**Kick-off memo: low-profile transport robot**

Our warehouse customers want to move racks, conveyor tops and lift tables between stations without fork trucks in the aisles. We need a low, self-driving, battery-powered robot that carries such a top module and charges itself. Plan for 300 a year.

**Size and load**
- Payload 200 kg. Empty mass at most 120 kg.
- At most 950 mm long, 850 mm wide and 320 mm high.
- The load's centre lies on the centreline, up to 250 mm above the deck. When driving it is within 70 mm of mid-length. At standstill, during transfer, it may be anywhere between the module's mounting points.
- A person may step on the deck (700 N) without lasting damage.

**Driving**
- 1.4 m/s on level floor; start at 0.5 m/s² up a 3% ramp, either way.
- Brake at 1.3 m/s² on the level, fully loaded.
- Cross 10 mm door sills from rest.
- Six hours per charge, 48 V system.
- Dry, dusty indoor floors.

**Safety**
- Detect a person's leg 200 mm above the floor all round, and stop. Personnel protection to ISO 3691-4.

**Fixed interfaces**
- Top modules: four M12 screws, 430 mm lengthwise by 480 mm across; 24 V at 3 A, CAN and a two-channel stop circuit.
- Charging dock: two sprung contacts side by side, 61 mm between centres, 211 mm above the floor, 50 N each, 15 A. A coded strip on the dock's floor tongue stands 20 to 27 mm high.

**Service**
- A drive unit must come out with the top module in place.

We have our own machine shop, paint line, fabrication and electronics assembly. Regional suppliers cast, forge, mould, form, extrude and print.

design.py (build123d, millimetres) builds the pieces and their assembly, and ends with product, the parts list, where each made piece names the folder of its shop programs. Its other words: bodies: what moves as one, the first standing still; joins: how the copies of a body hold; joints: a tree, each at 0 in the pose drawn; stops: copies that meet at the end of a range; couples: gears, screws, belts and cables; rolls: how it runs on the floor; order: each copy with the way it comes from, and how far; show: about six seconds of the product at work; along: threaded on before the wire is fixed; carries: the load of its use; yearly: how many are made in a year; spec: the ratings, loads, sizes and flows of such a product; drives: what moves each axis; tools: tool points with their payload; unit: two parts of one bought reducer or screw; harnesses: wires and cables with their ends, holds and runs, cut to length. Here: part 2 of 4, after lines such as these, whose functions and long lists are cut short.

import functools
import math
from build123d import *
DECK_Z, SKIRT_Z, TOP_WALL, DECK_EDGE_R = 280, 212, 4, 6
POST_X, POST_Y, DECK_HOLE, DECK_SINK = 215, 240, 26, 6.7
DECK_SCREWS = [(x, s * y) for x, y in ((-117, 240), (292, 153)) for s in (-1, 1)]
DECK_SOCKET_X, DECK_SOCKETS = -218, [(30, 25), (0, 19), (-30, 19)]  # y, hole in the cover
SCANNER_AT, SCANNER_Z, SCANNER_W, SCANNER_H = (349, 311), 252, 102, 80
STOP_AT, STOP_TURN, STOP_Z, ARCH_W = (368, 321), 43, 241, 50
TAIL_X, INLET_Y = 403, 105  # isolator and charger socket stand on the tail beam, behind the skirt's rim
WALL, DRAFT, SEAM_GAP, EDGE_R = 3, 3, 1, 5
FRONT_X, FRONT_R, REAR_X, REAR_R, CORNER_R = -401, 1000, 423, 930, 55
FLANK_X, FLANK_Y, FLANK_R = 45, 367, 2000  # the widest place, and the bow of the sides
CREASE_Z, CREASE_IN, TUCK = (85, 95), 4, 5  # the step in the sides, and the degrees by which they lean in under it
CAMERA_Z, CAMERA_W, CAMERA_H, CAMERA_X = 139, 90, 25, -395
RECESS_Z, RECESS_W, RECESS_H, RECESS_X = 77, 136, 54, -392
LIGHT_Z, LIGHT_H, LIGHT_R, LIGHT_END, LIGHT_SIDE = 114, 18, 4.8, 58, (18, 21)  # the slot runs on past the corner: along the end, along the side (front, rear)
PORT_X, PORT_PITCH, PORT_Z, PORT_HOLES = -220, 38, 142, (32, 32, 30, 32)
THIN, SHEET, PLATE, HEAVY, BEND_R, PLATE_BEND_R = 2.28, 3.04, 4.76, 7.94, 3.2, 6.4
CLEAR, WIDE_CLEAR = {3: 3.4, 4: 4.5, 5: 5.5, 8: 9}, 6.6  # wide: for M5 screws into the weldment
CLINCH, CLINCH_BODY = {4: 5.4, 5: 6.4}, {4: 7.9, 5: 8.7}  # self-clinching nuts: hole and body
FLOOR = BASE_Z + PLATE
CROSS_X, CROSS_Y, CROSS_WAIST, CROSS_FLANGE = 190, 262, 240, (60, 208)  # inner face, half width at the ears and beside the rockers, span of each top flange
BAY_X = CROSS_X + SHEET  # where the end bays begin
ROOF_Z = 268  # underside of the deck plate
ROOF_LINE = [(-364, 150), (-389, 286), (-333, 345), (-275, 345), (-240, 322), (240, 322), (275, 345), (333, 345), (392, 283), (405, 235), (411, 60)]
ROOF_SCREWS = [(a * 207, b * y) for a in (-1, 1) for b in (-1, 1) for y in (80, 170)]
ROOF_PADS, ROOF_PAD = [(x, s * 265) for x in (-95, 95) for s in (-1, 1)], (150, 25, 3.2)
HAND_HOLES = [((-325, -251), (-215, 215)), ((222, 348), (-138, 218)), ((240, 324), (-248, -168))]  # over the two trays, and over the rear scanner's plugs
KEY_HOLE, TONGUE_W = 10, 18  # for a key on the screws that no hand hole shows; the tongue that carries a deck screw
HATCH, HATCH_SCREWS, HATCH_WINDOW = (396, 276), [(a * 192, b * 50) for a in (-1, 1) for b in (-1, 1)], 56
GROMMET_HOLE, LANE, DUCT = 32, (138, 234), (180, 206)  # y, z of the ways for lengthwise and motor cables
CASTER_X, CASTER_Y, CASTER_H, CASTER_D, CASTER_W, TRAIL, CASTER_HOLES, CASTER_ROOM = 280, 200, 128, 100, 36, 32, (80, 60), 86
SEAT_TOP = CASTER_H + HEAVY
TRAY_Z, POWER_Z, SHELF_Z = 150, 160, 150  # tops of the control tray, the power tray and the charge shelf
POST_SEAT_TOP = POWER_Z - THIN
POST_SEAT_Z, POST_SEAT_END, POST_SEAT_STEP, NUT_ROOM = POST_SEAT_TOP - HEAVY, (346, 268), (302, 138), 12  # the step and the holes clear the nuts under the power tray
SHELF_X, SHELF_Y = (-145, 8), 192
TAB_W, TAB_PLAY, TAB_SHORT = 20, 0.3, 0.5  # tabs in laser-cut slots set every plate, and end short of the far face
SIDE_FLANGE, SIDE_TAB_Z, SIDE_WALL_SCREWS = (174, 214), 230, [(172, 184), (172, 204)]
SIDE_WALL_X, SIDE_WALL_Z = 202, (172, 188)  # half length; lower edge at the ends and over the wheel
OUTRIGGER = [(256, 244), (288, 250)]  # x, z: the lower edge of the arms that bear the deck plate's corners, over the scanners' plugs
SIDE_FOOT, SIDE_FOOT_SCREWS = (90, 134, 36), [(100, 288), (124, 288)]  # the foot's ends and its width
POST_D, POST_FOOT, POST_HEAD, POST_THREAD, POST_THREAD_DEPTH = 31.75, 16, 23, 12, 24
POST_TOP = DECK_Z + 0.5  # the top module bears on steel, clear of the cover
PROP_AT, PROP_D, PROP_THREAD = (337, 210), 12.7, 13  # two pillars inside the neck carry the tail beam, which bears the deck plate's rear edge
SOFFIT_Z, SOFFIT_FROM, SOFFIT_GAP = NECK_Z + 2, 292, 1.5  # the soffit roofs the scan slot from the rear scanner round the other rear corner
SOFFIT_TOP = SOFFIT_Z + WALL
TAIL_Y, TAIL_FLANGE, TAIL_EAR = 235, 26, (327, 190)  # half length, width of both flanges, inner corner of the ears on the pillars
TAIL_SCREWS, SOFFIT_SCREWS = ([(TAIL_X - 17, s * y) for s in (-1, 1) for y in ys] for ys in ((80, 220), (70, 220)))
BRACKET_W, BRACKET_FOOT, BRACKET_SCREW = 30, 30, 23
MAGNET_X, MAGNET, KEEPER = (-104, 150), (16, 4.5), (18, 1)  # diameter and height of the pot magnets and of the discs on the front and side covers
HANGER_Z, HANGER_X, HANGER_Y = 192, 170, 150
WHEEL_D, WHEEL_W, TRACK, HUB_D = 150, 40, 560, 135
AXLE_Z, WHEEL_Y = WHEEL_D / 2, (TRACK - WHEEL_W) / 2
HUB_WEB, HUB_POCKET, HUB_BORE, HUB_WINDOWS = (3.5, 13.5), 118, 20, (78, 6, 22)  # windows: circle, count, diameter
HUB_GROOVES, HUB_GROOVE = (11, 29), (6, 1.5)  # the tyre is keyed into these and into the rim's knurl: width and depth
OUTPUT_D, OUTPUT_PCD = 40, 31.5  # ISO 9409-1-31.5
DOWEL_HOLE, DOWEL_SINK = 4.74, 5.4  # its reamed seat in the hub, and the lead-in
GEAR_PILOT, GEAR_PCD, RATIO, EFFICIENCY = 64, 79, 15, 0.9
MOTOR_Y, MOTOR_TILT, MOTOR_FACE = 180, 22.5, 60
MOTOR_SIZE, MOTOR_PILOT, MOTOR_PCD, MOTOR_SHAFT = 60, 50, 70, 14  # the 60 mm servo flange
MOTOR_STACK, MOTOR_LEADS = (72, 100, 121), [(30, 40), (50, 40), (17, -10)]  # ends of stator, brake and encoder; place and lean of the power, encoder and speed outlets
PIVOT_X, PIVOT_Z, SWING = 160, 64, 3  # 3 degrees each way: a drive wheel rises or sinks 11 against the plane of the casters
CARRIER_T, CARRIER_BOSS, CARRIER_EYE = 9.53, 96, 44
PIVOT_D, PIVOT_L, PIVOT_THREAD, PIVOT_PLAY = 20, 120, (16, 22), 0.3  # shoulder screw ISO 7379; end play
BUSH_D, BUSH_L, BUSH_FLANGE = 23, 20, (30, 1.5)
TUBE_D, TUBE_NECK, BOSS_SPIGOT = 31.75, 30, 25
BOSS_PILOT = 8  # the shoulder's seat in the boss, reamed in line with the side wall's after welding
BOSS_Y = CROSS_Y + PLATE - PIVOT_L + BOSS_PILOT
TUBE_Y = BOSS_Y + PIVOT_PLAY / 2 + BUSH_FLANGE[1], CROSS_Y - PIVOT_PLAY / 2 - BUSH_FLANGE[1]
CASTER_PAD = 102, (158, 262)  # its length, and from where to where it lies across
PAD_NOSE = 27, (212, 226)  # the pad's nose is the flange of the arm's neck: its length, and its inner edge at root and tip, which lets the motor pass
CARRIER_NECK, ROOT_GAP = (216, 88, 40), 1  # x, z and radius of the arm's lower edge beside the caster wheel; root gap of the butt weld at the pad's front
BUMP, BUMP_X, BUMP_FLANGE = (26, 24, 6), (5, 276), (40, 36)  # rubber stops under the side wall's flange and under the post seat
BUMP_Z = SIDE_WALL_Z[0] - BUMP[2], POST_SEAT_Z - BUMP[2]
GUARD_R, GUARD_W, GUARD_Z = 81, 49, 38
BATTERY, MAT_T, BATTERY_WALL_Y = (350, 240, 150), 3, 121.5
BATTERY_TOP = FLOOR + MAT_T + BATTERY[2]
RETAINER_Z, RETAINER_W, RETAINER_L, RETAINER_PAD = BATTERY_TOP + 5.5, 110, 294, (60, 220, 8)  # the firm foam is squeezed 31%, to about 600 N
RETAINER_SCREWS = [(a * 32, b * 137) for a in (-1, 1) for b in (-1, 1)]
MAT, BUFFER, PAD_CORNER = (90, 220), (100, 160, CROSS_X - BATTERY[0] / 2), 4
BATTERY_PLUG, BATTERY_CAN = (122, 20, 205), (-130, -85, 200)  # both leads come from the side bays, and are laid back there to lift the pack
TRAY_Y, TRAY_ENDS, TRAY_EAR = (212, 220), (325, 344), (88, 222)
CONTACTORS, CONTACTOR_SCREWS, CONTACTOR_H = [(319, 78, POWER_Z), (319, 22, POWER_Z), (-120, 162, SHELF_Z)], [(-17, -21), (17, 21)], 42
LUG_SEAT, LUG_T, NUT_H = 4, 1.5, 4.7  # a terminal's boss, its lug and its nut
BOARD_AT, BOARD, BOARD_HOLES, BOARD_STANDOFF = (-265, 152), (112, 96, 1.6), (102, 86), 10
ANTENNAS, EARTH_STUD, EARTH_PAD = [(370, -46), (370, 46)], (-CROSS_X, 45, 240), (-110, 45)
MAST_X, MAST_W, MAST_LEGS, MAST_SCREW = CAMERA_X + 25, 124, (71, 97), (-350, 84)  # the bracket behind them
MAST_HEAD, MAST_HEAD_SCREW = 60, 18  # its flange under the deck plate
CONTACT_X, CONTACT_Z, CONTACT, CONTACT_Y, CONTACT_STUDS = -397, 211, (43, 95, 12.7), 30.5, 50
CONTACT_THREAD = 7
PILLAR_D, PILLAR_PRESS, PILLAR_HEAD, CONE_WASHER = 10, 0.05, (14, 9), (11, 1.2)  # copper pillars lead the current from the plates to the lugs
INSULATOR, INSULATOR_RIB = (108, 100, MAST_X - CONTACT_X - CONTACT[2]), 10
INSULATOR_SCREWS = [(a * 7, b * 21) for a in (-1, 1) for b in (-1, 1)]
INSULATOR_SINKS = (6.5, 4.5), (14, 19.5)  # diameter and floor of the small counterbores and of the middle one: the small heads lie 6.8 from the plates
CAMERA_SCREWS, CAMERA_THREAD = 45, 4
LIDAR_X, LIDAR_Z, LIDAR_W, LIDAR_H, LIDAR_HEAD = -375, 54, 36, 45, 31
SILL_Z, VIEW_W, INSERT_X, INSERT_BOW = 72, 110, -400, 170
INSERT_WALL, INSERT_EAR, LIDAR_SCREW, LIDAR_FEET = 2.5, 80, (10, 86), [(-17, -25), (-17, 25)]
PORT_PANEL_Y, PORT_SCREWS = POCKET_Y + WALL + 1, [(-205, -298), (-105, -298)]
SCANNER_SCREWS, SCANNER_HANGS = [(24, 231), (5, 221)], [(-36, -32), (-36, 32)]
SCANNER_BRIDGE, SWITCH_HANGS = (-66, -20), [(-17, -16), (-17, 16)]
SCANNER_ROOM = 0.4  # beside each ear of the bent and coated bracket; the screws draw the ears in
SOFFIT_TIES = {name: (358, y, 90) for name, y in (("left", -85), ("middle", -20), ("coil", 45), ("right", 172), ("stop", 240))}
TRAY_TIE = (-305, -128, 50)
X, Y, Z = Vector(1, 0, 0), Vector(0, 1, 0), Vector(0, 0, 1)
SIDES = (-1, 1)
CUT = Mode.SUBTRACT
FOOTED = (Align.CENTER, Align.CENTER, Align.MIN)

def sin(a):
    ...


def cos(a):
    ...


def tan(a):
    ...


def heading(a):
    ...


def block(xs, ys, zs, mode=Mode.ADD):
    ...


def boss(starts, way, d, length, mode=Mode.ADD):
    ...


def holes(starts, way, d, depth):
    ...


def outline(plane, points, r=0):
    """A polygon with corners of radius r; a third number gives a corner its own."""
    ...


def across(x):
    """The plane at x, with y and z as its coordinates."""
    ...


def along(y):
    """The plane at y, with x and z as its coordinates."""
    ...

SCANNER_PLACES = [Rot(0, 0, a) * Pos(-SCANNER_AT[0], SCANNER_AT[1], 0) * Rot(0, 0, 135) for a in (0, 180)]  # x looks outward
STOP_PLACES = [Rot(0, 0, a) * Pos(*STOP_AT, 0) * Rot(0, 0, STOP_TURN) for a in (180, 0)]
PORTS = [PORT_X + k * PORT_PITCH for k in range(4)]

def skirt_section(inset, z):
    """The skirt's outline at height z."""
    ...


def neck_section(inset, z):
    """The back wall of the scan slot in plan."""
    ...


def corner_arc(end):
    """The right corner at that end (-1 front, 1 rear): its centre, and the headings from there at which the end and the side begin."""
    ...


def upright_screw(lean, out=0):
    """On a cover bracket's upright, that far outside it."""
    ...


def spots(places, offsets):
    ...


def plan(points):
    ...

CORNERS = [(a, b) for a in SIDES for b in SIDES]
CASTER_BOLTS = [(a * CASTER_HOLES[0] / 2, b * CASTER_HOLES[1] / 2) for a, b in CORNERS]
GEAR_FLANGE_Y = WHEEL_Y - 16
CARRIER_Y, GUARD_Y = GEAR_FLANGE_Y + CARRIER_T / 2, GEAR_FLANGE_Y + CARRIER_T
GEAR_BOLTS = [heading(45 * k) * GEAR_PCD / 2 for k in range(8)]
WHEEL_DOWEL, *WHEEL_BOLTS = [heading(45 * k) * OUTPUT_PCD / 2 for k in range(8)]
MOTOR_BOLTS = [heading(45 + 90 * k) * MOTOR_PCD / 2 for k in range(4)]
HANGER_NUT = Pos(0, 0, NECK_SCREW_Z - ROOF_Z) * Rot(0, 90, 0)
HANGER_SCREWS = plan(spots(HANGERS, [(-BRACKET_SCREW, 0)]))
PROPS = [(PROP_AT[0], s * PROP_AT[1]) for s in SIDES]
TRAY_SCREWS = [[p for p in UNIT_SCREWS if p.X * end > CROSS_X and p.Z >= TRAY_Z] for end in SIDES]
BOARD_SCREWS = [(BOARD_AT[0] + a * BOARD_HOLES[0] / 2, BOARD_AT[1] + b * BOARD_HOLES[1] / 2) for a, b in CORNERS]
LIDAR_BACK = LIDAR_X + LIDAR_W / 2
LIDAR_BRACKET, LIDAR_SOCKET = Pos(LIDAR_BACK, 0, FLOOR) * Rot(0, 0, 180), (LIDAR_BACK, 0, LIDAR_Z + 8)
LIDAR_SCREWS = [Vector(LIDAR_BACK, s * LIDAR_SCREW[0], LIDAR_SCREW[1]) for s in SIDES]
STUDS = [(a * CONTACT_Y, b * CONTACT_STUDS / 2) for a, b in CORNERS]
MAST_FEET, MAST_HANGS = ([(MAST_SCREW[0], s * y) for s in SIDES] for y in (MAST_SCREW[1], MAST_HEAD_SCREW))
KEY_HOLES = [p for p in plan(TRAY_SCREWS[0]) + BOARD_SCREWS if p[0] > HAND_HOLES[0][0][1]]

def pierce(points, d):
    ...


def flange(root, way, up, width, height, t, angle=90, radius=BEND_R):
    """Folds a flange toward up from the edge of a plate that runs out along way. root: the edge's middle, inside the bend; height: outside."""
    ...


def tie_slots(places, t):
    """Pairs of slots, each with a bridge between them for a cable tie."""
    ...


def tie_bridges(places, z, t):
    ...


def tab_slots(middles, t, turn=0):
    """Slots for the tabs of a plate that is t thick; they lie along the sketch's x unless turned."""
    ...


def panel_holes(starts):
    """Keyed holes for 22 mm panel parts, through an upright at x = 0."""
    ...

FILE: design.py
def make_right_side_wall():
    """Spans the cross walls on their tabs, and bears the deck plate out to its corners. Its leg holds the outer end of the pivot,
    and its foot leads traction and kerb forces into the base plate. It is line-bored on its frame, and stays with it."""
    end, (low, high), (first, last, width), turn = SIDE_WALL_X, SIDE_WALL_Z, SIDE_FOOT, PLATE + PLATE_BEND_R
    root, half, heel = FLOOR + turn, BUMP_FLANGE[0] / 2, CROSS_X - 6
    arm = [(end, low), (*OUTRIGGER[0], 20), OUTRIGGER[1], (OUTRIGGER[1][0], ROOF_Z, 2)]
    leg = [(-end + 42, low), (-end + 62, high), (-half, high, 2), (-half, low + turn, 0), (half, low + turn, 0), (half, high, 2), (first, high, 10), (first, root, 0), (last, root, 0),
           (last, root + 4, 2), (last + 6, root + 4, 2), (last + 6, PIVOT_Z - 20, 4), (heel, PIVOT_Z - 20, 14), (heel, low, 8)]
    with BuildPart() as wall:
        with BuildSketch(along(CROSS_Y + PLATE)):
            add(outline(Plane.XY, leg + arm + [(-p[0], *p[1:]) for p in arm[::-1]], 5))
            with Locations((-HANGER_X, ROOF_Z)):  # round the foot of a cover hanger
                RectangleRounded(BRACKET_W + 18, 16, 4, mode=CUT)
            tab_slots([(s * (CROSS_X + SHEET / 2), SIDE_TAB_Z) for s in SIDES], SHEET + TAB_PLAY, 90)
            pierce([(s * x, z) for s in SIDES for x, z in SIDE_WALL_SCREWS], WIDE_CLEAR)
            pierce([(PIVOT_X, PIVOT_Z)], PIVOT_D)
        extrude(amount=PLATE)
        flange(((first + last) / 2, CROSS_Y + PLATE, root), -Z, Y, last - first, width, PLATE, radius=PLATE_BEND_R)
        flange((0, CROSS_Y, low + turn), -Z, -Y, *BUMP_FLANGE, PLATE, radius=PLATE_BEND_R)
        holes([(x, y, FLOOR) for x, y in SIDE_FOOT_SCREWS], Z, WIDE_CLEAR, PLATE)
    return wall.part


def make_left_side_wall():
    with BuildPart() as wall:
        add(make_right_side_wall().mirror(Plane.XZ))
    return wall.part


def stop_face(xs, z):
    """Points on a face of the rocker that lies level at height z once it has swung up."""
    return [(x, PIVOT_Z + (z - PIVOT_Z) / cos(SWING) - abs(x - PIVOT_X) * tan(SWING)) for x in xs]


BUMPS = [Pos(x, s * y, z) for s in SIDES for x, y, z in zip(BUMP_X, (CROSS_Y - PLATE_BEND_R - BUMP[1] / 2, CARRIER_Y), BUMP_Z)]
CARRIER_BOLTS = plan(heading(MOTOR_TILT + 45 * k) * GEAR_PCD / 2 + Y * AXLE_Z for k in range(8))


def carrier_plate(seat):
    """The rocker's arm, with a gearbox seat of that diameter. Its horn over the axle and its tab through the caster pad meet the bump pads flat.
    The pad's nose lies behind a bevelled step, to which it is butt welded."""
    half, eye = CASTER_PAD[0] / 2, CARRIER_EYE / 2
    step = CASTER_X - half - PAD_NOSE[0] - ROOT_GAP
    horn, tab = (stop_face((x + TAB_W / 2, x - TAB_W / 2), z) for x, z in zip((0, CASTER_X), BUMP_Z))
    with BuildPart() as arm:
        with BuildSketch(along(CARRIER_T / 2)):
            add(outline(Plane.XY, [(0, AXLE_Z - 20), *((PIVOT_X + s * eye, PIVOT_Z - eye, 24) for s in SIDES), CARRIER_NECK, (CASTER_X - 20, CASTER_D + 5, 20),
                                   (CASTER_X + half - 6, CASTER_H - 12, 5), (CASTER_X + half - 6, CASTER_H), (tab[0][0], CASTER_H), *tab, (tab[1][0], CASTER_H),
                                   (step, CASTER_H), (step - HEAVY, SEAT_TOP), (24, AXLE_Z + 40), *horn, (-24, AXLE_Z + 40)]))
            with Locations((0, AXLE_Z)):
                Circle(CARRIER_BOSS / 2)
                Circle(seat / 2, mode=CUT)
            pierce(CARRIER_BOLTS, CLEAR[5])
            pierce([(PIVOT_X, PIVOT_Z)], TUBE_NECK + TAB_PLAY)
        extrude(amount=CARRIER_T)
    return arm.part


def make_drive_carrier():
    with BuildPart() as carrier:
        add(carrier_plate(GEAR_PILOT))
        chamfer([e for e in carrier.edges().filter_by(GeomType.CIRCLE) if abs(e.radius - GEAR_PILOT / 2) < 0.01], 0.5)
    return carrier.part


def make_caster_pad():
    half, nose = CASTER_PAD[0] / 2, PAD_NOSE[0]
    inner, outer, root, tip = (y - CASTER_Y for y in CASTER_PAD[1] + PAD_NOSE[1])
    with BuildPart() as plate:  # about the caster's swivel, y outward; the left one is turned over
        with BuildSketch(Plane.XY.offset(-HEAVY / 2)):
            add(outline(Plane.XY, [(-half, inner), (half, inner), (half, outer), (-half - nose, outer), (-half - nose, tip), (-half, root, 12)], 6))
            pierce(CASTER_BOLTS, 8)
            tab_slots([(0, CARRIER_Y - CASTER_Y)], CARRIER_T)
        extrude(amount=HEAVY)
    return plate.part


def make_wheel_guard():
    """Shuts the tyre off from the bay; y is up, z runs outward along the axle."""
    root = GUARD_R - BEND_R - THIN
    half = root * tan(22.5)
    with BuildPart() as guard:
        with BuildSketch():
            side = [(root, GUARD_Z), (root, AXLE_Z + half), (half, AXLE_Z + root)]
            Polygon(*side, *((-x, y) for x, y in side[::-1]), align=None)
            with Locations((0, AXLE_Z)):
                Circle(CARRIER_BOSS / 2)
                Circle(GEAR_PILOT / 2 + 0.5, mode=CUT)
            pierce(CARRIER_BOLTS, CLEAR[5])
        extrude(amount=THIN)
        for a in (45, 90, 135):
            flange(Vector(0, AXLE_Z, THIN) + heading(a) * root, heading(a), Z, 2 * half - 2.5, GUARD_W, THIN)
        top = AXLE_Z + half - 1.25
        for s in SIDES:
            flange((s * root, (GUARD_Z + top) / 2, THIN), X * s, Z, top - GUARD_Z, GUARD_W, THIN)
    return guard.part


def make_deck_plate():
    x, y, notch, reach = BATTERY[0] / 2 + 10, BATTERY[1] / 2 + 8, RETAINER_W / 2 + 5, RETAINER_L / 2 + 4
    with BuildPart() as plate:
        with BuildSketch(Plane.XY.offset(ROOF_Z)):
            add(outline(Plane.XY, [(a, -b) for a, b in ROOF_LINE] + ROOF_LINE[::-1], 10))
            add(outline(Plane.XY, [(-x, -y), (-notch, -y), (-notch, -reach), (notch, -reach), (notch, -y), (x, -y), (x, y), (notch, y), (notch, SHELF_Y),
                                   (SHELF_X[0] - 16, SHELF_Y), (SHELF_X[0] - 16, y), (-x, y)], 8), mode=CUT)  # battery, retainer and what stands on the charge shelf lift out here
            for xs, ys in HAND_HOLES:
                with Locations((sum(xs) / 2, sum(ys) / 2)):
                    RectangleRounded(xs[1] - xs[0], ys[1] - ys[0], 12, mode=CUT)
            SlotCenterPoint(Vector(DECK_SCREWS[-1]) - X * 40, DECK_SCREWS[-1], TONGUE_W)
            pierce([(a * POST_X, b * POST_Y) for a, b in CORNERS], DECK_HOLE)
            pierce(ROOF_SCREWS + HANGER_SCREWS + MAST_HANGS + TAIL_SCREWS, WIDE_CLEAR)
            pierce(plan(spots(SCANNER_PLACES, SCANNER_HANGS) + spots(STOP_PLACES, SWITCH_HANGS)), CLEAR[5])
            pierce(KEY_HOLES, KEY_HOLE)
            pierce(PROPS[:1], NUT_ROOM)
            pierce(HATCH_SCREWS, 3)
            pierce(DECK_SCREWS, 4.2)
            pierce(ANTENNAS, 13)
            pierce([(DECK_SOCKET_X, socket) for socket, _ in DECK_SOCKETS], 16.3)
        extrude(amount=PLATE)
    return plate.part


def make_tail_beam():
    """A channel under the deck plate's rear edge; its upper outer corner lies at the origin."""
    turn, depth, (x, y) = BEND_R + SHEET, ROOF_Z - SOFFIT_TOP, TAIL_EAR
    local = lambda points, z: [(a - TAIL_X, b, z) for a, b in points]
    with BuildPart() as beam:
        block((-SHEET, 0), (-TAIL_Y, TAIL_Y), (turn - depth, -turn))
        flange((-SHEET, 0, -turn), Z, -X, 2 * TAIL_Y, TAIL_FLANGE, SHEET)
        flange((-SHEET, 0, turn - depth), -Z, -X, 2 * TAIL_Y, TAIL_FLANGE, SHEET)
        for s in SIDES:
            extrude(outline(Plane.XY, [(-TAIL_FLANGE, s * (y - 18)), (x - TAIL_X, s * y, 6), (x - TAIL_X, s * (PROP_AT[1] + 10), 6), (-TAIL_FLANGE, s * TAIL_Y)]), SHEET, dir=-Z)
        holes(local(PROPS, 0), -Z, WIDE_CLEAR, SHEET)
        holes(local(TAIL_SCREWS, 0), -Z, CLINCH[5], SHEET)
        holes(local(SOFFIT_SCREWS, -depth), Z, 3, SHEET)
        panel_holes([(0, b, STOP_Z - ROOF_Z) for b in (0, INLET_Y)])
    return beam.part


def make_rear_soffit():
    with BuildPart() as soffit:
        with BuildSketch(Plane.XY.offset(SOFFIT_Z)):
            add(Pos(0, 0, -SOFFIT_TOP) * skirt_section(TOP_WALL + SOFFIT_GAP, SOFFIT_TOP))
            with Locations((SOFFIT_FROM, -SCANNER_AT[1])):
                Rectangle(TAIL_X - SOFFIT_FROM, 2 * FLANK_Y, align=Align.MIN, mode=Mode.INTERSECT)
            add(neck_section(WALL - 1, 0), mode=CUT)
            with Locations(SCANNER_PLACES[1]):
                Rectangle(2 * SCANNER_W, SCANNER_W + 2 * (SHEET + SOFFIT_GAP), mode=CUT)
            add(tie_slots(SOFFIT_TIES.values(), WALL), mode=CUT)
        extrude(amount=WALL)
        with Locations(*under(SOFFIT_SCREWS, SOFFIT_Z)):
            CounterSinkHole(CLEAR[3] / 2, DECK_SINK / 2, WALL, 90)
    return soffit.part


def make_battery_hatch():
    with BuildPart() as hatch:  # lies on the deck plate, and bears the top cover over the battery
        with BuildSketch():
            RectangleRounded(*HATCH, 10)
            with Locations(EARTH_PAD):
                RectangleRounded(HATCH_WINDOW, HATCH_WINDOW, 10, mode=CUT)
        extrude(amount=SHEET)
        with Locations(*((x, y, SHEET) for x, y in HATCH_SCREWS)):
            CounterSinkHole(CLEAR[3] / 2, DECK_SINK / 2, SHEET, 90)
    return hatch.part


def tray(end):
    """The control tray stands on two flanges; the power tray lies flat on the post seats."""
    turn, far, top = BEND_R + THIN, TRAY_ENDS[end > 0], (TRAY_Z, POWER_Z)[end > 0]
    half = TRAY_Y[end > 0] - turn * (end < 0)
    with BuildPart() as shelf:
        block((end * (BAY_X + turn + 4), end * far), (-half, half), (top - THIN, top))
        for s in SIDES:
            if end < 0:
                flange((end * (BAY_X + turn + 4 + far) / 2, s * half, top - THIN), Y * s, -Z, far - BAY_X - turn - 4, top - SEAT_TOP, THIN)
            y = s * TRAY_EAR[0]
            block((end * (BAY_X + turn), end * far), (y - 18, y + 18), (top - THIN, top))
            flange((end * (BAY_X + turn), y, top), X * -end, Z, 36, TRAY_EAR[1] + 12 - top, THIN)
            holes([(end * BAY_X, y, TRAY_EAR[1])], X * end, CLEAR[5], THIN)
        holes(TRAY_SCREWS[end > 0], -Z, CLINCH[4], THIN)
        if end < 0:
            holes([(x, y, top) for x, y in BOARD_SCREWS], -Z, 4.2, THIN)
            tie_bridges([TRAY_TIE], top - THIN, THIN)
        else:
            holes([(x, y, top) for x, y in PROPS], -Z, WIDE_CLEAR, THIN)
    return shelf.part


def make_control_tray():
    return tray(-1)


def make_power_tray():
    return tray(1)


def make_battery_retainer():
    with BuildPart() as retainer:
        half = RETAINER_W / 2 - BEND_R - THIN
        Box(2 * half, RETAINER_L, THIN, align=FOOTED)
        for s in SIDES:
            flange((s * half, 0, THIN), X * s, Z, RETAINER_L, 15, THIN)
        holes([(x, y, 0) for x, y in RETAINER_SCREWS], Z, CLEAR[5], THIN)
    return retainer.part


def angle_section(width, height, up=1, lean=0, foot=BRACKET_FOOT, t=THIN):
    """An angle with its outer corner at the origin, its foot toward -x."""
    turn = (BEND_R + t) * tan((90 - lean) / 2)
    block((-foot, -turn), (-width / 2, width / 2), (0, up * t))
    flange((-turn, 0, up * t), X, Z * up, width, height, t, 90 - lean)


def cover_bracket(lean):
    with BuildPart() as bracket:
        angle_section(BRACKET_W, 40, lean=lean)
        with Locations(upright_screw(lean), Pos(-BRACKET_SCREW, 0, 0)):
            Cylinder(CLINCH[4] / 2, 3 * THIN, mode=CUT)
    return bracket.part


def make_cover_bracket():
    return cover_bracket(TUCK)


def make_front_cover_bracket():
    return cover_bracket(0)


def make_cover_hanger():
    with BuildPart() as hanger:
        angle_section(BRACKET_W, ROOF_Z - HANGER_Z, up=-1, foot=32)
        holes([(-BRACKET_SCREW, 0, 0)], -Z, CLINCH[5], THIN)
        holes([HANGER_NUT.position], -X, CLINCH[4], THIN)
    return hanger.part


def make_switch_bracket():
    with BuildPart() as bracket:
        angle_section(ARCH_W + 8, ROOF_Z - SOFFIT_TOP - 0.5, up=-1, foot=26, t=SHEET)
        holes([(x, y, 0) for x, y in SWITCH_HANGS], -Z, CLINCH[5], SHEET)
        panel_holes([(0, 0, STOP_Z - ROOF_Z)])
    return bracket.part


PORT_BRACKET = Pos(sum(PORTS) / 4, PORT_PANEL_Y, FLOOR) * Rot(0, 0, -90)


def make_port_bracket():
    with BuildPart() as bracket:
        angle_section(4 * PORT_PITCH, PORT_Z + 20 - FLOOR, foot=34, t=SHEET)
        holes([(PORT_PANEL_Y - y, x - sum(PORTS) / 4, 0) for x, y in PORT_SCREWS], Z, CLINCH[4], SHEET)
        panel_holes([(0, x - sum(PORTS) / 4, PORT_Z - FLOOR) for x in PORTS])
    return bracket.part


def make_lidar_bracket():
    with BuildPart() as bracket:
        angle_section(66, 56, foot=25)
        holes([(x, y, 0) for x, y in LIDAR_FEET], Z, CLEAR[4], THIN)
        holes([(0, p.Y, p.Z - FLOOR) for p in LIDAR_SCREWS], -X, CLEAR[3], THIN)
        holes([(0, 0, LIDAR_SOCKET[2] - FLOOR)], -X, 16, THIN)
    return bracket.part


def make_scanner_bracket():
    half, (back, front) = SCANNER_W / 2 + SCANNER_ROOM, SCANNER_BRIDGE
    with BuildPart() as bracket:
        block(SCANNER_BRIDGE, (BEND_R - half, half - BEND_R), (ROOF_Z - SHEET, ROOF_Z))
        for s in SIDES:
            flange(((back + front) / 2, s * (half - BEND_R), ROOF_Z - SHEET), Y * s, -Z, front - back, ROOF_Z - 245, SHEET)
            extrude(outline(along(s * half), [(back, 245), (back, 214, 5), (36, 214, 5), (36, 245, 5)]), SHEET, dir=Y * s)
            holes([(x, s * half, z) for x, z in SCANNER_SCREWS], Y * s, CLEAR[5], SHEET)
        holes([(x, y, ROOF_Z) for x, y in SCANNER_HANGS], -Z, CLINCH[5], SHEET)
    return bracket.part


def make_front_bracket():
    turn, (inner, outer) = BEND_R + SHEET, MAST_LEGS
    half = [(inner, 108, 6), (inner, FLOOR + turn), (outer, FLOOR + turn), (outer, 125, 10), (MAST_W / 2, 152, 10),
            (MAST_W / 2, 256, 6), (MAST_HEAD / 2, 256, 3), (MAST_HEAD / 2, ROOF_Z - turn)]
    with BuildPart() as bracket:
        with BuildSketch(across(MAST_X)):
            add(outline(Plane.XY, half + [(-p[0], *p[1:]) for p in half[::-1]]))
            pierce([(y, CONTACT_Z + z) for y, z in STUDS], 28)  # air round the live studs
            pierce([(y, CONTACT_Z + z) for y, z in INSULATOR_SCREWS], 3)
            pierce([(0, CONTACT_Z)], CLINCH[5])
            pierce([(s * CAMERA_SCREWS / 2, CAMERA_Z) for s in SIDES], CLEAR[3])
            pierce([(0, CAMERA_Z)], 18)
            pierce([(s * INSERT_EAR, RECESS_Z) for s in SIDES], CLINCH[4])
        extrude(amount=SHEET)
        for s in SIDES:
            flange((MAST_X + SHEET, s * (inner + outer) / 2, FLOOR + turn), -Z, X, outer - inner, 29, SHEET)
        flange((MAST_X + SHEET, 0, ROOF_Z - turn), Z, X, MAST_HEAD, 29, SHEET)
        holes([(x, y, FLOOR) for x, y in MAST_FEET] + [(x, y, ROOF_Z - SHEET) for x, y in MAST_HANGS], Z, CLINCH[5], SHEET)
    return bracket.part


def ring(outer, bore, length):
    with BuildPart() as part:
        with BuildSketch():
            Circle(outer / 2)
            Circle(bore / 2, mode=CUT)
        extrude(amount=length)
    return part.part


def pad(length, width, t):
    with BuildPart() as part:
        with BuildSketch():
            RectangleRounded(length, width, PAD_CORNER)
        extrude(amount=t)
    return part.part


def make_bump_pad():
    return pad(*BUMP)


def make_battery_mat():
    return pad(*MAT, MAT_T)


def make_retainer_pad():
    return pad(*RETAINER_PAD)


def make_battery_buffer():
    return pad(*BUFFER)


def make_deck_pad():
    return pad(*ROOF_PAD)


# ---- Turned, milled, moulded and heat-bent pieces, and the board

def turned(points, mode=Mode.ADD):
    """Revolves a profile of (diameter, z, corner radius if any) about z."""
    revolve(outline(Plane.XZ, [(p[0] / 2, *p[1:]) for p in points]), Axis.Z, mode=mode)


def post_on(seat):
    shoulder, top = ROOF_Z - seat, POST_TOP - seat
    with BuildPart() as post:
        turned([(0, -5), (POST_FOOT - 2, -5), (POST_FOOT, -4), (POST_FOOT, 0), (POST_D, 0), (POST_D, shoulder),
                (POST_HEAD, shoulder), (POST_HEAD, top - 1), (POST_HEAD - 2, top), (0, top)])
        holes([(0, 0, top)], -Z, POST_THREAD, POST_THREAD_DEPTH)
        holes([(0, 0, top)], -Z, 10.2, POST_THREAD_DEPTH + 5)
    return post.part


def make_payload_post():
    return post_on(SEAT_TOP)


def make_rear_payload_post():
    return post_on(POST_SEAT_TOP)


PROP_L = ROOF_Z - SHEET - POWER_Z


def make_tail_pillar():
    with BuildPart() as pillar:
        turned([(0, 0), (PROP_D - 1, 0), (PROP_D, 0.5), (PROP_D, PROP_L - 0.5), (PROP_D - 1, PROP_L), (0, PROP_L)])
        for z, way in ((0, Z), (PROP_L, -Z)):
            holes([(0, 0, z)], way, 5, PROP_THREAD)
            holes([(0, 0, z)], way, 4.2, PROP_THREAD + 3)
    return pillar.part


BOSS_L, TUBE_L, TUBE_SHOULDER = BOSS_Y - BATTERY_WALL_Y - SHEET, TUBE_Y[1] - TUBE_Y[0], GEAR_FLANGE_Y - TUBE_Y[0]

def make_pivot_boss():
    bore, foot = PIVOT_THREAD[0], TAB_SHORT - SHEET
    with BuildPart() as part:
        turned([(bore, foot), (BOSS_SPIGOT - 1, foot), (BOSS_SPIGOT, foot + 0.5), (BOSS_SPIGOT, 0), (TUBE_D, 0), (TUBE_D, BOSS_L),
                (PIVOT_D + 1, BOSS_L), (PIVOT_D, BOSS_L - 0.5), (PIVOT_D, BOSS_L - BOSS_PILOT), (bore, BOSS_L - BOSS_PILOT)])
    return part.part


def make_pivot_tube():
    with BuildPart() as tube:
        turned([(BUSH_D, 0.5), (BUSH_D + 1, 0), (TUBE_D, 0), (TUBE_D, TUBE_SHOULDER), (TUBE_NECK, TUBE_SHOULDER), (TUBE_NECK, TUBE_L - 0.5), (TUBE_NECK - 1, TUBE_L),
                (BUSH_D + 1, TUBE_L), (BUSH_D, TUBE_L - 0.5)])
    return tube.part


def make_contact_pillar():
    (head, height), shank, length = PILLAR_HEAD, PILLAR_D + PILLAR_PRESS, INSULATOR[2]
    with BuildPart() as pillar:  # pressed into the insulator
        turned([(CLEAR[5], -height), (head, -height), (head, 0), (shank, 0), (shank, length - 0.4), (shank - 0.8, length), (CLEAR[5], length)])
    return pillar.part


HUB_HOLES = [heading(360 / HUB_WINDOWS[1] * k) * HUB_WINDOWS[0] / 2 for k in range(HUB_WINDOWS[1])]


def make_wheel_hub():
    seat, web = HUB_WEB
    with BuildPart() as hub:
        turned([(HUB_BORE, seat), (OUTPUT_D, seat), (OUTPUT_D, 0.5), (OUTPUT_D + 1, 0), (HUB_D, 0), (HUB_D, WHEEL_W),
                (HUB_POCKET + 2, WHEEL_W), (HUB_POCKET, WHEEL_W - 1), (HUB_POCKET, web, 3), (HUB_BORE, web)])
        holes(WHEEL_BOLTS, Z, CLEAR[5], web)
        with Locations(WHEEL_DOWEL + Z * web):
            CounterSinkHole(DOWEL_HOLE / 2, DOWEL_SINK / 2, web, counter_sink_angle=90)
        with Locations(*((0, 0, z - HUB_GROOVE[0] / 2) for z in HUB_GROOVES)):
            add(ring(HUB_D + 2, HUB_D - 2 * HUB_GROOVE[1], HUB_GROOVE[0]), mode=CUT)
        holes(HUB_HOLES, Z, HUB_WINDOWS[2], web)
    return hub.part


def make_tyre():
    half, root = HUB_GROOVE[0] / 2, HUB_D - 2 * HUB_GROOVE[1]
    keys = [p for z in HUB_GROOVES[::-1] for p in ((HUB_D, z + half), (root, z + half), (root, z - half), (HUB_D, z - half))]
    with BuildPart() as tyre:
        turned([(HUB_D, 0), (WHEEL_D - 1, 0, 3), (WHEEL_D, WHEEL_W / 2), (WHEEL_D - 1, WHEEL_W, 3), (HUB_D, WHEEL_W), *keys])
    return tyre.part


def make_charging_plate():
    with BuildPart() as plate:
        Box(*CONTACT, align=FOOTED)
        chamfer(plate.edges().group_by(Axis.Z)[-1], 0.8)
        studs = [(0, s * CONTACT_STUDS / 2, 0) for s in SIDES]
        holes(studs, Z, 5, CONTACT_THREAD)
        holes(studs, Z, 4.2, CONTACT_THREAD + 2)
    return plate.part


def make_contact_insulator():
    height = MAST_X - CONTACT_X
    with BuildPart() as insulator:
        Box(*INSULATOR, align=FOOTED)
        Box(INSULATOR_RIB, INSULATOR[1], height, align=FOOTED)
        for points, size, (d, floor) in zip((INSULATOR_SCREWS, [(0, 0)]), (3, 5), INSULATOR_SINKS):
            holes([(x, y, 0) for x, y in points], Z, CLEAR[size], height)
            holes([(x, y, floor) for x, y in points], Z, d, height)
        holes([(x, y, 0) for x, y in STUDS], Z, PILLAR_D, height)
    return insulator.part


def insert_form(inset):
    """The block that fills the low recess, with its bowed and stepped face."""
    r, step = INSERT_BOW - inset, SILL_Z - 5 - inset
    with BuildPart() as form:
        with BuildSketch(across(MAST_X)):
            with Locations((0, RECESS_Z)):
                RectangleRounded(RECESS_W - 2 - 2 * inset, RECESS_H - 2 * inset, 7 - inset)
        extrude(amount=INSERT_X - MAST_X, taper=1)
        revolve(Pos(INSERT_X + INSERT_BOW, 0, 0) * outline(Plane.XZ, [(0, 0), (r, 0), (r, step), (r - 1.5, step), (r - 1.5, LIGHT_Z), (0, LIGHT_Z)]),
                Axis((INSERT_X + INSERT_BOW, 0, 0), Z), mode=Mode.INTERSECT)
    return form.part


def lidar_view(inset):
    """The funnel in the insert that the lidar looks out of."""
    top = RECESS_Z + RECESS_H / 2 - INSERT_WALL - 0.5
    with BuildPart() as funnel:
        for depth in (-1, MAST_X - INSERT_X - INSERT_WALL + inset):
            with BuildSketch(across(INSERT_X + depth)):
                with Locations((0, (SILL_Z + top) / 2)):
                    Rectangle(VIEW_W - 2 * depth + 2 * inset / cos(45), top - SILL_Z - 2 * depth * tan(1) + 2 * inset)
        loft(ruled=True)
    return funnel.part


def insert_ears():
    with BuildPart() as ears:
        with BuildSketch(across(MAST_X)):
            with Locations((0, RECESS_Z)):
                SlotCenterToCenter(2 * INSERT_EAR, 16)
        extrude(amount=-INSERT_WALL)
    return ears.part


def make_recess_insert():
    with BuildPart() as insert:
        add([insert_form(0), insert_ears()])
        add(insert_form(INSERT_WALL) - lidar_view(INSERT_WALL), mode=CUT)
        add(lidar_view(0), mode=CUT)
        half = LIDAR_HEAD / 2 + 0.5  # the lidar's head stands in a slot that opens to the back
        extrude(outline(Plane.XY.offset(SILL_Z - 5), [(MAST_X, -half - 0.4), (LIDAR_X - half, -half, half - 0.5), (LIDAR_X - half, half, half - 0.5), (MAST_X, half + 0.4)]),
                LIDAR_Z + LIDAR_H + 5.5 - SILL_Z, dir=Z, mode=CUT)
        holes([(MAST_X, s * INSERT_EAR, RECESS_Z) for s in SIDES], -X, CLEAR[4], INSERT_WALL)
    return insert.part


CORNER_TURN = corner_arc(-1)[1] - corner_arc(-1)[2]
DIFFUSER_H, DIFFUSER_LEGS, DIFFUSER_TOE = 30, (64, 26), 2.4  # legs along the end and the side, which toe in to follow the bow


def corner_strip(radius, t, legs, height):
    """A strip bent round a corner about z: x points to where the end face begins."""
    first, last = -DIFFUSER_TOE, CORNER_TURN + DIFFUSER_TOE
    with BuildSketch(mode=Mode.PRIVATE) as section:
        with BuildLine():
            for r in (radius, radius - t):
                CenterArc((0, 0), r, first, last - first)
            for a, run in ((first, heading(first - 90) * legs[0]), (last, heading(last + 90) * legs[1])):
                Polyline(heading(a) * radius, heading(a) * radius + run, heading(a) * (radius - t) + run, heading(a) * (radius - t))
        make_face()
    extrude(section.sketch, height / 2, both=True)


def light_place(end, side):
    centre, first, _ = corner_arc(end)
    return Plane(origin=(centre.X, side * centre.Y, LIGHT_Z), x_dir=heading(side * first), z_dir=Z * (end * side)).location


LIGHTS = [light_place(*corner) for corner in CORNERS]
LIGHT_SOCKET = Rot(0, 0, -DIFFUSER_TOE) * Pos(CORNER_R - 2 * WALL - 11, 0, 0)


def make_diffuser():
    with BuildPart() as diffuser:
        corner_strip(CORNER_R - WALL, WALL, DIFFUSER_LEGS, DIFFUSER_H)
    return diffuser.part


def make_interface_board():
    with BuildPart() as board:
        Box(*BOARD, align=FOOTED)
        with GridLocations(*BOARD_HOLES, 2, 2):
            Hole(1.6)
    return board.part



def make_caster_plate():
    with BuildPart() as plate:
        with BuildSketch(Plane.XY.offset(CASTER_H - 4)):
            RectangleRounded(CASTER_HOLES[0] + 20, CASTER_HOLES[1] + 22, 10)
            pierce(CASTER_BOLTS, CLEAR[8])
        extrude(amount=4)
        turned([(0, 124), (70, 124), (70, 117, 3), (16, 117), (16, 106.9), (26, 106.9), (26, 104), (0, 104)])  # upper race and king pin
    return plate.part


def make_caster_fork():
    with BuildPart() as fork:
        turned([(16.1, 107), (72, 107, 3), (72, 116.95, 3), (16.1, 116.95)])
        for s in SIDES:
            extrude(outline(along(s * (CASTER_W / 2 + 1.5)), [(-27, 108), (-TRAIL - 16, 37, 12), (-TRAIL + 10, 37, 12), (27, 96, 10), (27, 108)]), 3, dir=Y * s)
        boss([(-TRAIL, -CASTER_W / 2 - 5, CASTER_D / 2)], Y, 12, CASTER_W + 10)
    return fork.part


def make_caster_guard():
    with BuildPart() as guard:  # about the wheel's plumb line
        turned([(87, 17), (94, 17), (108, 26, 6), (108, 30), (102, 30), (102, 27)])
        for s in SIDES:
            leg = CASTER_W / 2 + 4.5
            block((-8, 8), (s * leg, s * 52), (27, 30))
            block((-8, 8), (s * leg, s * (leg + 3)), (27, 43))
    return guard.part


def make_caster_wheel():
    half = [(12.06, CASTER_W / 2 + 1.4), (32, CASTER_W / 2 + 1.4), (36, 8), (72, 8), (78, CASTER_W / 2), (CASTER_D, CASTER_W / 2, 5)]
    with BuildPart() as wheel:
        turned(half + [(p[0], -p[1], *p[2:]) for p in half[::-1]])
    return wheel.part


def make_gearbox_housing():
    with BuildPart() as housing:
        turned([(0, MOTOR_Y - 33), (66, MOTOR_Y - 33, 5), (66, 208), (70, 208), (70, GEAR_FLANGE_Y - 10), (88, GEAR_FLANGE_Y - 10), (88, GEAR_FLANGE_Y),
                (GEAR_PILOT - 0.04, GEAR_FLANGE_Y), (GEAR_PILOT - 0.04, 256), (GEAR_PILOT - 2, 257), (0, 257)])
        boss([(0, 0, MOTOR_Y)], X, 52, MOTOR_FACE)
        with BuildSketch(across(MOTOR_FACE)):
            with Locations((0, MOTOR_Y)):
                RectangleRounded(MOTOR_SIZE, MOTOR_SIZE, 4)
        extrude(amount=-14)
        holes([(MOTOR_FACE, p.X, MOTOR_Y + p.Y) for p in MOTOR_BOLTS], -X, 5, 14)
        holes([p + Z * GEAR_FLANGE_Y for p in GEAR_BOLTS], -Z, 5, 10)
        holes([(MOTOR_FACE, 0, MOTOR_Y)], -X, MOTOR_PILOT, 4)
        holes([(MOTOR_FACE, 0, MOTOR_Y)], -X, 26, MOTOR_FACE)
        holes([(36, 0, MOTOR_Y)], -X, 36, 10)
        turned([(0, 160), (16, 160), (16, 212), (56, 212), (56, 250), (46, 250), (46, 257), (0, 257)], CUT)
    return housing.part


def make_gearbox_output():
    face = WHEEL_Y + HUB_WEB[0]
    with BuildPart() as output:
        turned([(0, 161), (15.94, 161), (15.94, 212.05), (55.94, 212.05), (55.94, 249.95), (45.94, 249.95), (45.94, 258),
                (OUTPUT_D - 0.03, 258), (OUTPUT_D - 0.03, face - 0.6), (OUTPUT_D - 1.2, face), (0, face)])
        holes([p + Z * face for p in WHEEL_BOLTS], -Z, 5, 12)
        holes([WHEEL_DOWEL + Z * face], -Z, 5, 8)
    return output.part


def make_gearbox_input():
    with BuildPart() as shaft:  # in the motor's coordinates
        turned([(0, -51.7), (16, -51.7), (25.94, -44), (25.94, -33.95), (35.94, -33.95), (35.94, -24.05), (25.94, -24.05), (25.94, -5),
                (MOTOR_SHAFT + 1, -5), (MOTOR_SHAFT, -5.5), (MOTOR_SHAFT, -31), (0, -31)])
        block((0, 9.3), (-2.5, 2.5), (-31, -5), CUT)  # DIN 6885 keyway
    return shaft.part


def motor_shell(start, end):
    """A length of the motor's square section, with its corners fluted for the screws."""
    with BuildSketch(Plane.XY.offset(start), mode=Mode.PRIVATE) as section:
        RectangleRounded(MOTOR_SIZE, MOTOR_SIZE, 4)
        with PolarLocations(MOTOR_PCD / 2 + 5, 4, 45):
            SlotCenterToCenter(10, 11, mode=CUT)
    extrude(section.sketch, end - start, dir=Z)


LEADS, LEAD_BOOT = [(Vector(MOTOR_SIZE / 2, 0, z), Vector(cos(lean), 0, sin(lean))) for z, lean in MOTOR_LEADS], 18  # root and way of each outlet


def make_motor_stator():
    with BuildPart() as stator:
        with BuildSketch():
            RectangleRounded(MOTOR_SIZE, MOTOR_SIZE, 4)
            pierce(MOTOR_BOLTS, CLEAR[5])
        extrude(amount=7)
        motor_shell(7, MOTOR_STACK[0])
        boss([(0, 0, 0)], -Z, MOTOR_PILOT - 0.03, 3)
        block((MOTOR_SIZE / 2, MOTOR_SIZE / 2 + 6), (-11, 11), (10, 64))
        for root, way in LEADS:
            boss([root], way, 13, LEAD_BOOT)
        turned([(0, -3), (15, -3), (15, 12), (32, 12), (32, 62), (12, 62), (12, MOTOR_STACK[0]), (0, MOTOR_STACK[0])], CUT)
    return stator.part


def make_motor_rotor():
    with BuildPart() as rotor:  # shaft, magnets, brake disc and encoder magnet
        turned([(0, -30), (MOTOR_SHAFT - 1, -30), (MOTOR_SHAFT, -29.5), (MOTOR_SHAFT, -4), (14.95, -4), (14.95, 12.05), (31, 12.05), (31, 61.95), (11.95, 61.95),
                (11.95, 76), (44, 76), (44, 80), (7.95, 80), (7.95, 108), (0, 108)])
        block((0, 9), (-2.5, 2.5), (-28, -8))
    return rotor.part


def make_motor_brake():
    with BuildPart() as brake:
        motor_shell(*MOTOR_STACK[:2])
        turned([(0, MOTOR_STACK[0]), (13, MOTOR_STACK[0]), (13, 75.8), (46, 75.8), (46, 80.2), (9, 80.2), (9, MOTOR_STACK[1]), (0, MOTOR_STACK[1])], CUT)
    return brake.part


def make_motor_encoder():
    with BuildPart() as encoder:
        turned([(10, MOTOR_STACK[1]), (56, MOTOR_STACK[1]), (54, MOTOR_STACK[2], 4), (0, MOTOR_STACK[2]), (0, 109), (10, 109)])
    return encoder.part


def make_pivot_bush():
    (rim, t), bore, seat = BUSH_FLANGE, PIVOT_D + 0.04, BUSH_D + 0.04
    with BuildPart() as bush:
        turned([(bore, t), (rim, t), (rim, 0), (seat, 0), (seat, 0.8 - BUSH_L), (seat - 1, -BUSH_L), (bore, -BUSH_L)])
    return bush.part


def make_pivot_screw():
    (d, length), shoulder = PIVOT_THREAD, PIVOT_D - 0.04
    with BuildPart() as screw:  # ISO 7379, shoulder ground to f9
        turned([(0, -PIVOT_L - length), (d - 3, -PIVOT_L - length), (d, 1.5 - PIVOT_L - length), (d, -PIVOT_L), (shoulder - 1, -PIVOT_L), (shoulder, 0.5 - PIVOT_L),
                (shoulder, 0), (30, 0), (30, 13), (28, 14), (0, 14)])
        key_socket(14, 10, 8)
    return screw.part


def make_cover_magnet():
    with BuildPart() as magnet:
        turned([(0, -6), (4, -6), (4, 0), (MAGNET[0], 0), MAGNET, (0, MAGNET[1])])
    return magnet.part


def make_magnet_keeper():
    with BuildPart() as keeper:
        Cylinder(KEEPER[0] / 2, KEEPER[1], align=FOOTED)
    return keeper.part


def make_battery():
    with BuildPart() as battery:
        block((-BATTERY[0] / 2, BATTERY[0] / 2), (-BATTERY[1] / 2, BATTERY[1] / 2), (FLOOR + MAT_T, BATTERY_TOP))
        fillet(battery.edges(), 5)
        for x in (-85, 75):  # lifting handles
            extrude(outline(across(x), [(-60, BATTERY_TOP), (-60, 222, 14), (60, 222, 14), (60, BATTERY_TOP), (53, BATTERY_TOP), (53, 215, 7), (-53, 215, 7), (-53, BATTERY_TOP)]), 10, dir=X)
        x, y, z = BATTERY_PLUG
        block((x - 21, x + 21), (y - 32, y), (BATTERY_TOP, z + 11))
        socket_mouth("SB50", BATTERY_PLUG, Y, X)
        boss([BATTERY_CAN], -Z, 12, 10)
    return battery.part


SCANNER_PLUGS = [(-67, s * 13, 234) for s in SIDES]


def make_scanner_housing():
    with BuildPart() as housing:
        with BuildSketch(Plane.XY.offset(218)) as section:
            Rectangle(SCANNER_W, SCANNER_W)
            chamfer(section.vertices(), 4)
        extrude(amount=SCANNER_Z - 6 - 218)
        block((-45, 45), (-45, 45), (215, 218))
        block((-61, -50), (-28, 28), (222, 245))  # system plug
        boss(SCANNER_PLUGS, X, 12, 8)
        for s in SIDES:
            holes([(x, s * SCANNER_W / 2, z) for x, z in SCANNER_SCREWS], Y * -s, 5, 9)
        block((SCANNER_W / 2 - 0.6, SCANNER_W / 2), (-22, 22), (224, 241), CUT)  # display
    return housing.part


def make_scanner_base():
    with BuildPart() as base:
        with BuildSketch(Plane.XY.offset(SCANNER_Z - 6)):
            RectangleRounded(SCANNER_W, SCANNER_W, 7)
        extrude(amount=6)
        fillet(base.edges().group_by(Axis.Z)[-1], 2.5)
        holes([(a * 43, b * 43, SCANNER_Z) for a, b in CORNERS], -Z, 6, 3)
    return base.part


def make_scanner_hood():
    low = SCANNER_Z - SCANNER_H
    with BuildPart() as hood:
        turned([(0, 215), (78, 215), (78, 206), (86, low + 15), (86, low + 11), (84.5, low + 10), (84.5, low, 3), (0, low)])
    return hood.part


def make_camera():
    with BuildPart() as camera:
        with BuildSketch(across(CAMERA_X)):
            with Locations((0, CAMERA_Z)):
                SlotOverall(CAMERA_W, CAMERA_H)
        extrude(amount=MAST_X - CAMERA_X)
        add(make_camera_glass(), mode=CUT)
        holes([(MAST_X, s * CAMERA_SCREWS / 2, CAMERA_Z) for s in SIDES], -X, 3, CAMERA_THREAD)
        socket_mouth("USB-C", (MAST_X, 0, CAMERA_Z), X, Y)
    return camera.part


def make_camera_glass():
    with BuildPart() as glass:
        with BuildSketch(across(CAMERA_X)):
            with Locations((0, CAMERA_Z)):
                SlotOverall(CAMERA_W - 4, CAMERA_H - 4)
        extrude(amount=1.5)
    return glass.part


def make_low_lidar():
    with BuildPart() as lidar:
        block((LIDAR_BACK - LIDAR_W, LIDAR_BACK), (-LIDAR_W / 2, LIDAR_W / 2), (LIDAR_Z, SILL_Z - 3.5))
        boss([(LIDAR_X, 0, LIDAR_Z)], Z, LIDAR_HEAD, LIDAR_H)
        block((LIDAR_BACK - 9, LIDAR_BACK), (-LIDAR_HEAD / 2, LIDAR_HEAD / 2), (LIDAR_Z, LIDAR_Z + LIDAR_H))
        holes(LIDAR_SCREWS, -X, 3, 7)
    return lidar.part


PORT_DEPTH, BUTTON_DEPTH = 18, 28  # behind the panel's face


def panel_key():
    block((0, 12.7), (-1.5, 1.5), (-3, 0))


def panel_barrel(depth):
    """The M22 barrel of a panel part, behind z = 0."""
    boss([(0, 0, 0)], -Z, 22, 12)
    boss([(0, 0, 0)], -Z, 20, depth)
    panel_key()


def make_port_cap():
    with BuildPart() as cap:
        turned([(22, 7), (28, 7), (28, 20, 9), (0, 20), (0, 14), (22, 14)])
        block((-9, 9), (-3, 3), (17, 26))  # grip
        extrude(outline(Plane.XZ, [(13, 7.5), (24, 7.5, 5), (24, 19, 5), (9, 19), (9, 17.5), (22.5, 17.5, 3.5), (22.5, 9, 3.5), (13, 9)]), 3.5, both=True)  # tether
    return cap.part


def panel_port(kind=None):
    with BuildPart() as port:
        turned([(0, 0), (30, 0), (30, 7), (22, 7), (22, 13, 1), (0, 13)])
        panel_barrel(PORT_DEPTH)
        if kind:
            socket_mouth(kind, (0, 0, -PORT_DEPTH), -Z, X)
    return port.part


def make_usb_port():
    return panel_port("USB-A")


def make_ethernet_port():
    return panel_port("RJ45")


def make_charger_socket():
    return panel_port()


def make_brake_switch():
    with BuildPart() as switch:
        turned([(0, 0), (28, 0), (28, 8, 1.5), (21, 8), (21, 15, 1), (17, 15), (17, 22, 1), (13, 22), (13, 20.5), (0, 20.5)])
        panel_barrel(BUTTON_DEPTH)
    return switch.part


def make_reset_switch():
    with BuildPart() as switch:
        turned([(0, 0), (31, 0), (31, 7, 1), (0, 7)])
        panel_barrel(BUTTON_DEPTH)
    return switch.part


def make_reset_button():
    with BuildPart() as button:
        turned([(0, 7), (28, 7), (27, 19, 2), (21, 19), (21, 18), (0, 18)])
    return button.part


def make_stop_switch():
    with BuildPart() as switch:
        turned([(0, 0), (ARCH_W - 2, 0), (ARCH_W - 2, 9, 4), (42, 17, 3), (0, 17)])
        panel_barrel(BUTTON_DEPTH)
        socket_mouth("Micro-Fit 2x2", (0, 0, -BUTTON_DEPTH), -Z, X)
    return switch.part


def make_stop_button():
    with BuildPart() as button:
        turned([(0, 17), (26, 17), (26, 21), (36, 21, 1), (35, 29), (32, 29), (31, 36, 3), (0, 38)])
        with BuildSketch(Plane.XY.offset(35)):  # three curved ribs for the twist
            for a in (0, 120, 240):
                SlotArc(Edge.make_circle(9, start_angle=a, end_angle=a + 75), 2)
        extrude(amount=2.4)
    return button.part


def terminals(seats, way=Z):
    """M5 studs, each with a boss for the lug and a captive nut over it."""
    boss(seats, way, 10, LUG_SEAT)
    boss(seats, way, 5, LUG_SEAT + 8)
    for p in seats:
        with BuildSketch(Plane(origin=Vector(p) + way * (LUG_SEAT + LUG_T), z_dir=way), mode=Mode.PRIVATE) as nut:
            RegularPolygon(4, 6, major_radius=False)
        extrude(nut.sketch, 4)


def make_terminal_boot():
    with BuildPart() as boot:  # grips a terminal's boss; its hood covers the lug's barrel, along x
        turned([(0, 0), (16, 0), (16, 14, 2), (0, 14)])
        extrude(outline(Plane.YZ, [(-6.5, 0), (6.5, 0), (6.5, 13, 3), (-6.5, 13, 3)]), 14)
        turned([(0, 0), (9.8, 0), (9.8, 3), (13, 3), (13, 12.5), (0, 12.5)], CUT)
        block((4, 14), (-5, 5), (0, 11.5), CUT)
    return boot.part


ISOLATOR_DEPTH, ISOLATOR_NECK, ISOLATOR_BACK, BOOT_WALL = 40, 6, (26, 40, 6), 1.5  # the back is the step that its boot grips
ISOLATOR_STUDS = [(6, 10, -ISOLATOR_DEPTH), (-6, -10, -ISOLATOR_DEPTH)]  # battery, loads


def make_isolator():
    height, width, step = ISOLATOR_BACK
    with BuildPart() as isolator:
        block((-18, 18), (-23, 23), (step - ISOLATOR_DEPTH, -SHEET))
        fillet(isolator.edges().filter_by(Axis.Z), 6)
        with Locations((0, 0, -ISOLATOR_DEPTH)):
            Box(height, width, step, align=FOOTED)
        boss([(0, 0, -SHEET)], Z, 22, ISOLATOR_NECK + SHEET)
        panel_key()
        block((-4, 4), (-4, 4), (ISOLATOR_NECK, 16))
        terminals(ISOLATOR_STUDS, -Z)
    return isolator.part


def make_isolator_boot():
    (height, width, step), floor = ISOLATOR_BACK, -ISOLATOR_DEPTH - LUG_SEAT - 9
    with BuildPart() as boot:
        with BuildSketch(Plane.XY.offset(floor - BOOT_WALL)):
            RectangleRounded(height + 2 * BOOT_WALL, width + 2 * BOOT_WALL, 2)
        extrude(amount=step - ISOLATOR_DEPTH - floor + BOOT_WALL)
        with Locations((0, 0, floor)):
            Box(height - 0.2, width - 0.2, ISOLATOR_DEPTH, align=FOOTED, mode=CUT)
        for stud, side in ((0, 1), (0, -1), (1, -1)):  # slits for the three lugs
            x = ISOLATOR_STUDS[stud][0]
            block((x - 4.5, x + 4.5), (0, side * width), (floor + 2, 0), CUT)
    return boot.part


def make_isolator_knob():
    with BuildPart() as knob:
        turned([(0, ISOLATOR_NECK), (48, ISOLATOR_NECK), (47, 9, 1), (0, 9)])
        extrude(outline(Plane.XY.offset(9), [(-21, -7), (21, -7), (21, 7), (-21, 7)], 5), 19)
        block((-3.98, 3.98), (-3.98, 3.98), (ISOLATOR_NECK, 16), CUT)
    return knob.part


SOCKET_DEPTH, ANTENNA_STUB = 18, 10


def deck_socket(d, height, poles=0):
    with BuildPart() as socket:
        turned([(0, -SOCKET_DEPTH), (14, -SOCKET_DEPTH), (14, -10), (16, -10), (16, 0), (max(d, 18), 0), (max(d, 18), 3), (d - 0.5, 3), (d - 0.5, height, 1), (0, height)])
        if poles:  # IEC 61076-2-101, A-coded
            holes([(0, 0, height)], -Z, 9, 2)
            holes([Z * height, *(heading(360 * k / (poles - 1)) * 2.5 + Z * height for k in range(poles - 1))], -Z, 1.2, 7)
    return socket.part


def make_deck_power_socket():
    return deck_socket(22, 12)


def make_deck_data_socket():
    return deck_socket(13, 8, 5)


def make_deck_stop_socket():
    return deck_socket(15, 10, 8)


def make_antenna():
    with BuildPart() as antenna:
        turned([(0, -ANTENNA_STUB), (6.4, -ANTENNA_STUB), (6.4, 0), (42, 0), (40, 8, 3), (0, 8)])
    return antenna.part


def make_led_strip():
    with BuildPart() as strip:
        corner_strip(CORNER_R - 2 * WALL, 5, [leg - 4 for leg in DIFFUSER_LEGS], LIGHT_H + 2)
        with Locations(LIGHT_SOCKET):
            Box(8, 11, 9, align=(Align.MIN, Align.CENTER, Align.CENTER))
    return strip.part


EARTH_TAB = Vector(3, 0, -6.6)


def make_earth_pad():
    with BuildPart() as tab:
        block((-20, 20), (-20, 20), (-0.5, 0))
        block((0, 0.8), (-2.4, 2.4), (-7, 0))
        block((0, 9), (-2.4, 2.4), (-7, -6.2))
    return tab.part


def make_earth_stud():
    with BuildPart() as stud:
        terminals([(0, 0, 0)])
        boss([(0, 0, 0)], -Z, 5, 6)
    return stud.part


def make_grommet():
    half = [(GROMMET_HOLE, SHEET / 2), (GROMMET_HOLE + 6, SHEET / 2), (GROMMET_HOLE + 6, 4, 1.5), (GROMMET_HOLE - 6, 4, 1.5)]
    with BuildPart() as grommet:
        turned(half + [(p[0], -p[1], *p[2:]) for p in half[::-1]])
    return grommet.part


# Sockets of the boxed units: plug, place about the unit's foot, the way out, and the way of the pin row
MOUTHS = {"RJ45": (13.8, 13.3), "USB-A": (16.3, 8.3), "Micro-Fit 2x1": (4.2, 7.2), "Micro-Fit 2x2": (7.2, 7.2), "Micro-Fit 2x3": (10.2, 7.2),
          "Micro-Fit 2x4": (13.2, 7.2), "Micro-Fit 2x5": (16.2, 7.2), "Micro-Fit 2x6": (19.2, 7.2), "Micro-Fit 2x12": (37.2, 7.2), "Mega-Fit 2x3": (19, 13.5), "Mini-Fit 2x1": (9.9, 5.7), "XT60": (15.8, 8.5), "SMA": (8.3, 8.3),
          "SB50": (36, 16.5), "USB-C": (12.4, 7), "M8 8": (8.3, 8.3)}
SOCKETS = {
    "Computer": {"service": ("RJ45", (42, -52, 14), -Y, X), "router": ("RJ45", (20, -52, 14), -Y, X), "rear scanner": ("RJ45", (-2, -52, 14), -Y, X),
                 "usb": ("USB-A", (-22, -52, 14), -Y, Z), "camera": ("USB-A", (-42, -52, 18), -Y, Z),
                 "front scanner": ("RJ45", (-10, 52, 24), Y, X), "supply": ("Micro-Fit 2x2", (-40, 52, 24), Y, X)},
    "Safety controller": {"io": ("Micro-Fit 2x12", (-24, 9, 45), Z, X), "stop": ("Micro-Fit 2x2", (-36, -9, 45), Z, X), "deck": ("Micro-Fit 2x5", (-16, -9, 45), Z, X),
                          "buttons": ("Micro-Fit 2x2", (14, -9, 45), Z, X), "front scanner": ("Micro-Fit 2x4", (-12, 18, 32), Y, X), "rear scanner": ("Micro-Fit 2x4", (10, 9, 45), Z, X),
                          "left speed": ("M8 8", (36, -9, 45), Z, Y), "right speed": ("M8 8", (36, 5, 45), Z, X), "dock": ("Micro-Fit 2x3", (-48, 0, 26), -X, Y)},
    "Motor controller": {"io": ("Micro-Fit 2x6", (-8, -45, 46), Z, X),
                         **{f"{name} motor": ("Mega-Fit 2x3", (16, s * 60, 30), Y * s, X) for name, s in (("left", -1), ("right", 1))},
                         **{f"{name} encoder": ("Micro-Fit 2x3", (-12, s * 60, 24), Y * s, X) for name, s in (("left", -1), ("right", 1))}},
    "Router": {"lan": ("RJ45", (-14, -8, 28), Z, Y), "supply": ("Micro-Fit 2x1", (-14, 22, 28), Z, Y), "aerial 1": ("SMA", (16, 22, 28), Z, X), "aerial 2": ("SMA", (16, -4, 28), Z, X)},
    "Converter": {"in": ("XT60", (16, -12, 38), Z, Y), "out": ("Mini-Fit 2x1", (-8, 14, 38), Z, Y)},
    "Precharge relay": {"coil": ("Micro-Fit 2x2", (4, 4, 20), Z, Y)},
    "Sounder": {"in": ("Micro-Fit 2x1", (0, -10, 26), Z, X)}}
COIL_SOCKET = ("Micro-Fit 2x2", (14, 0, CONTACTOR_H), Z, Y)
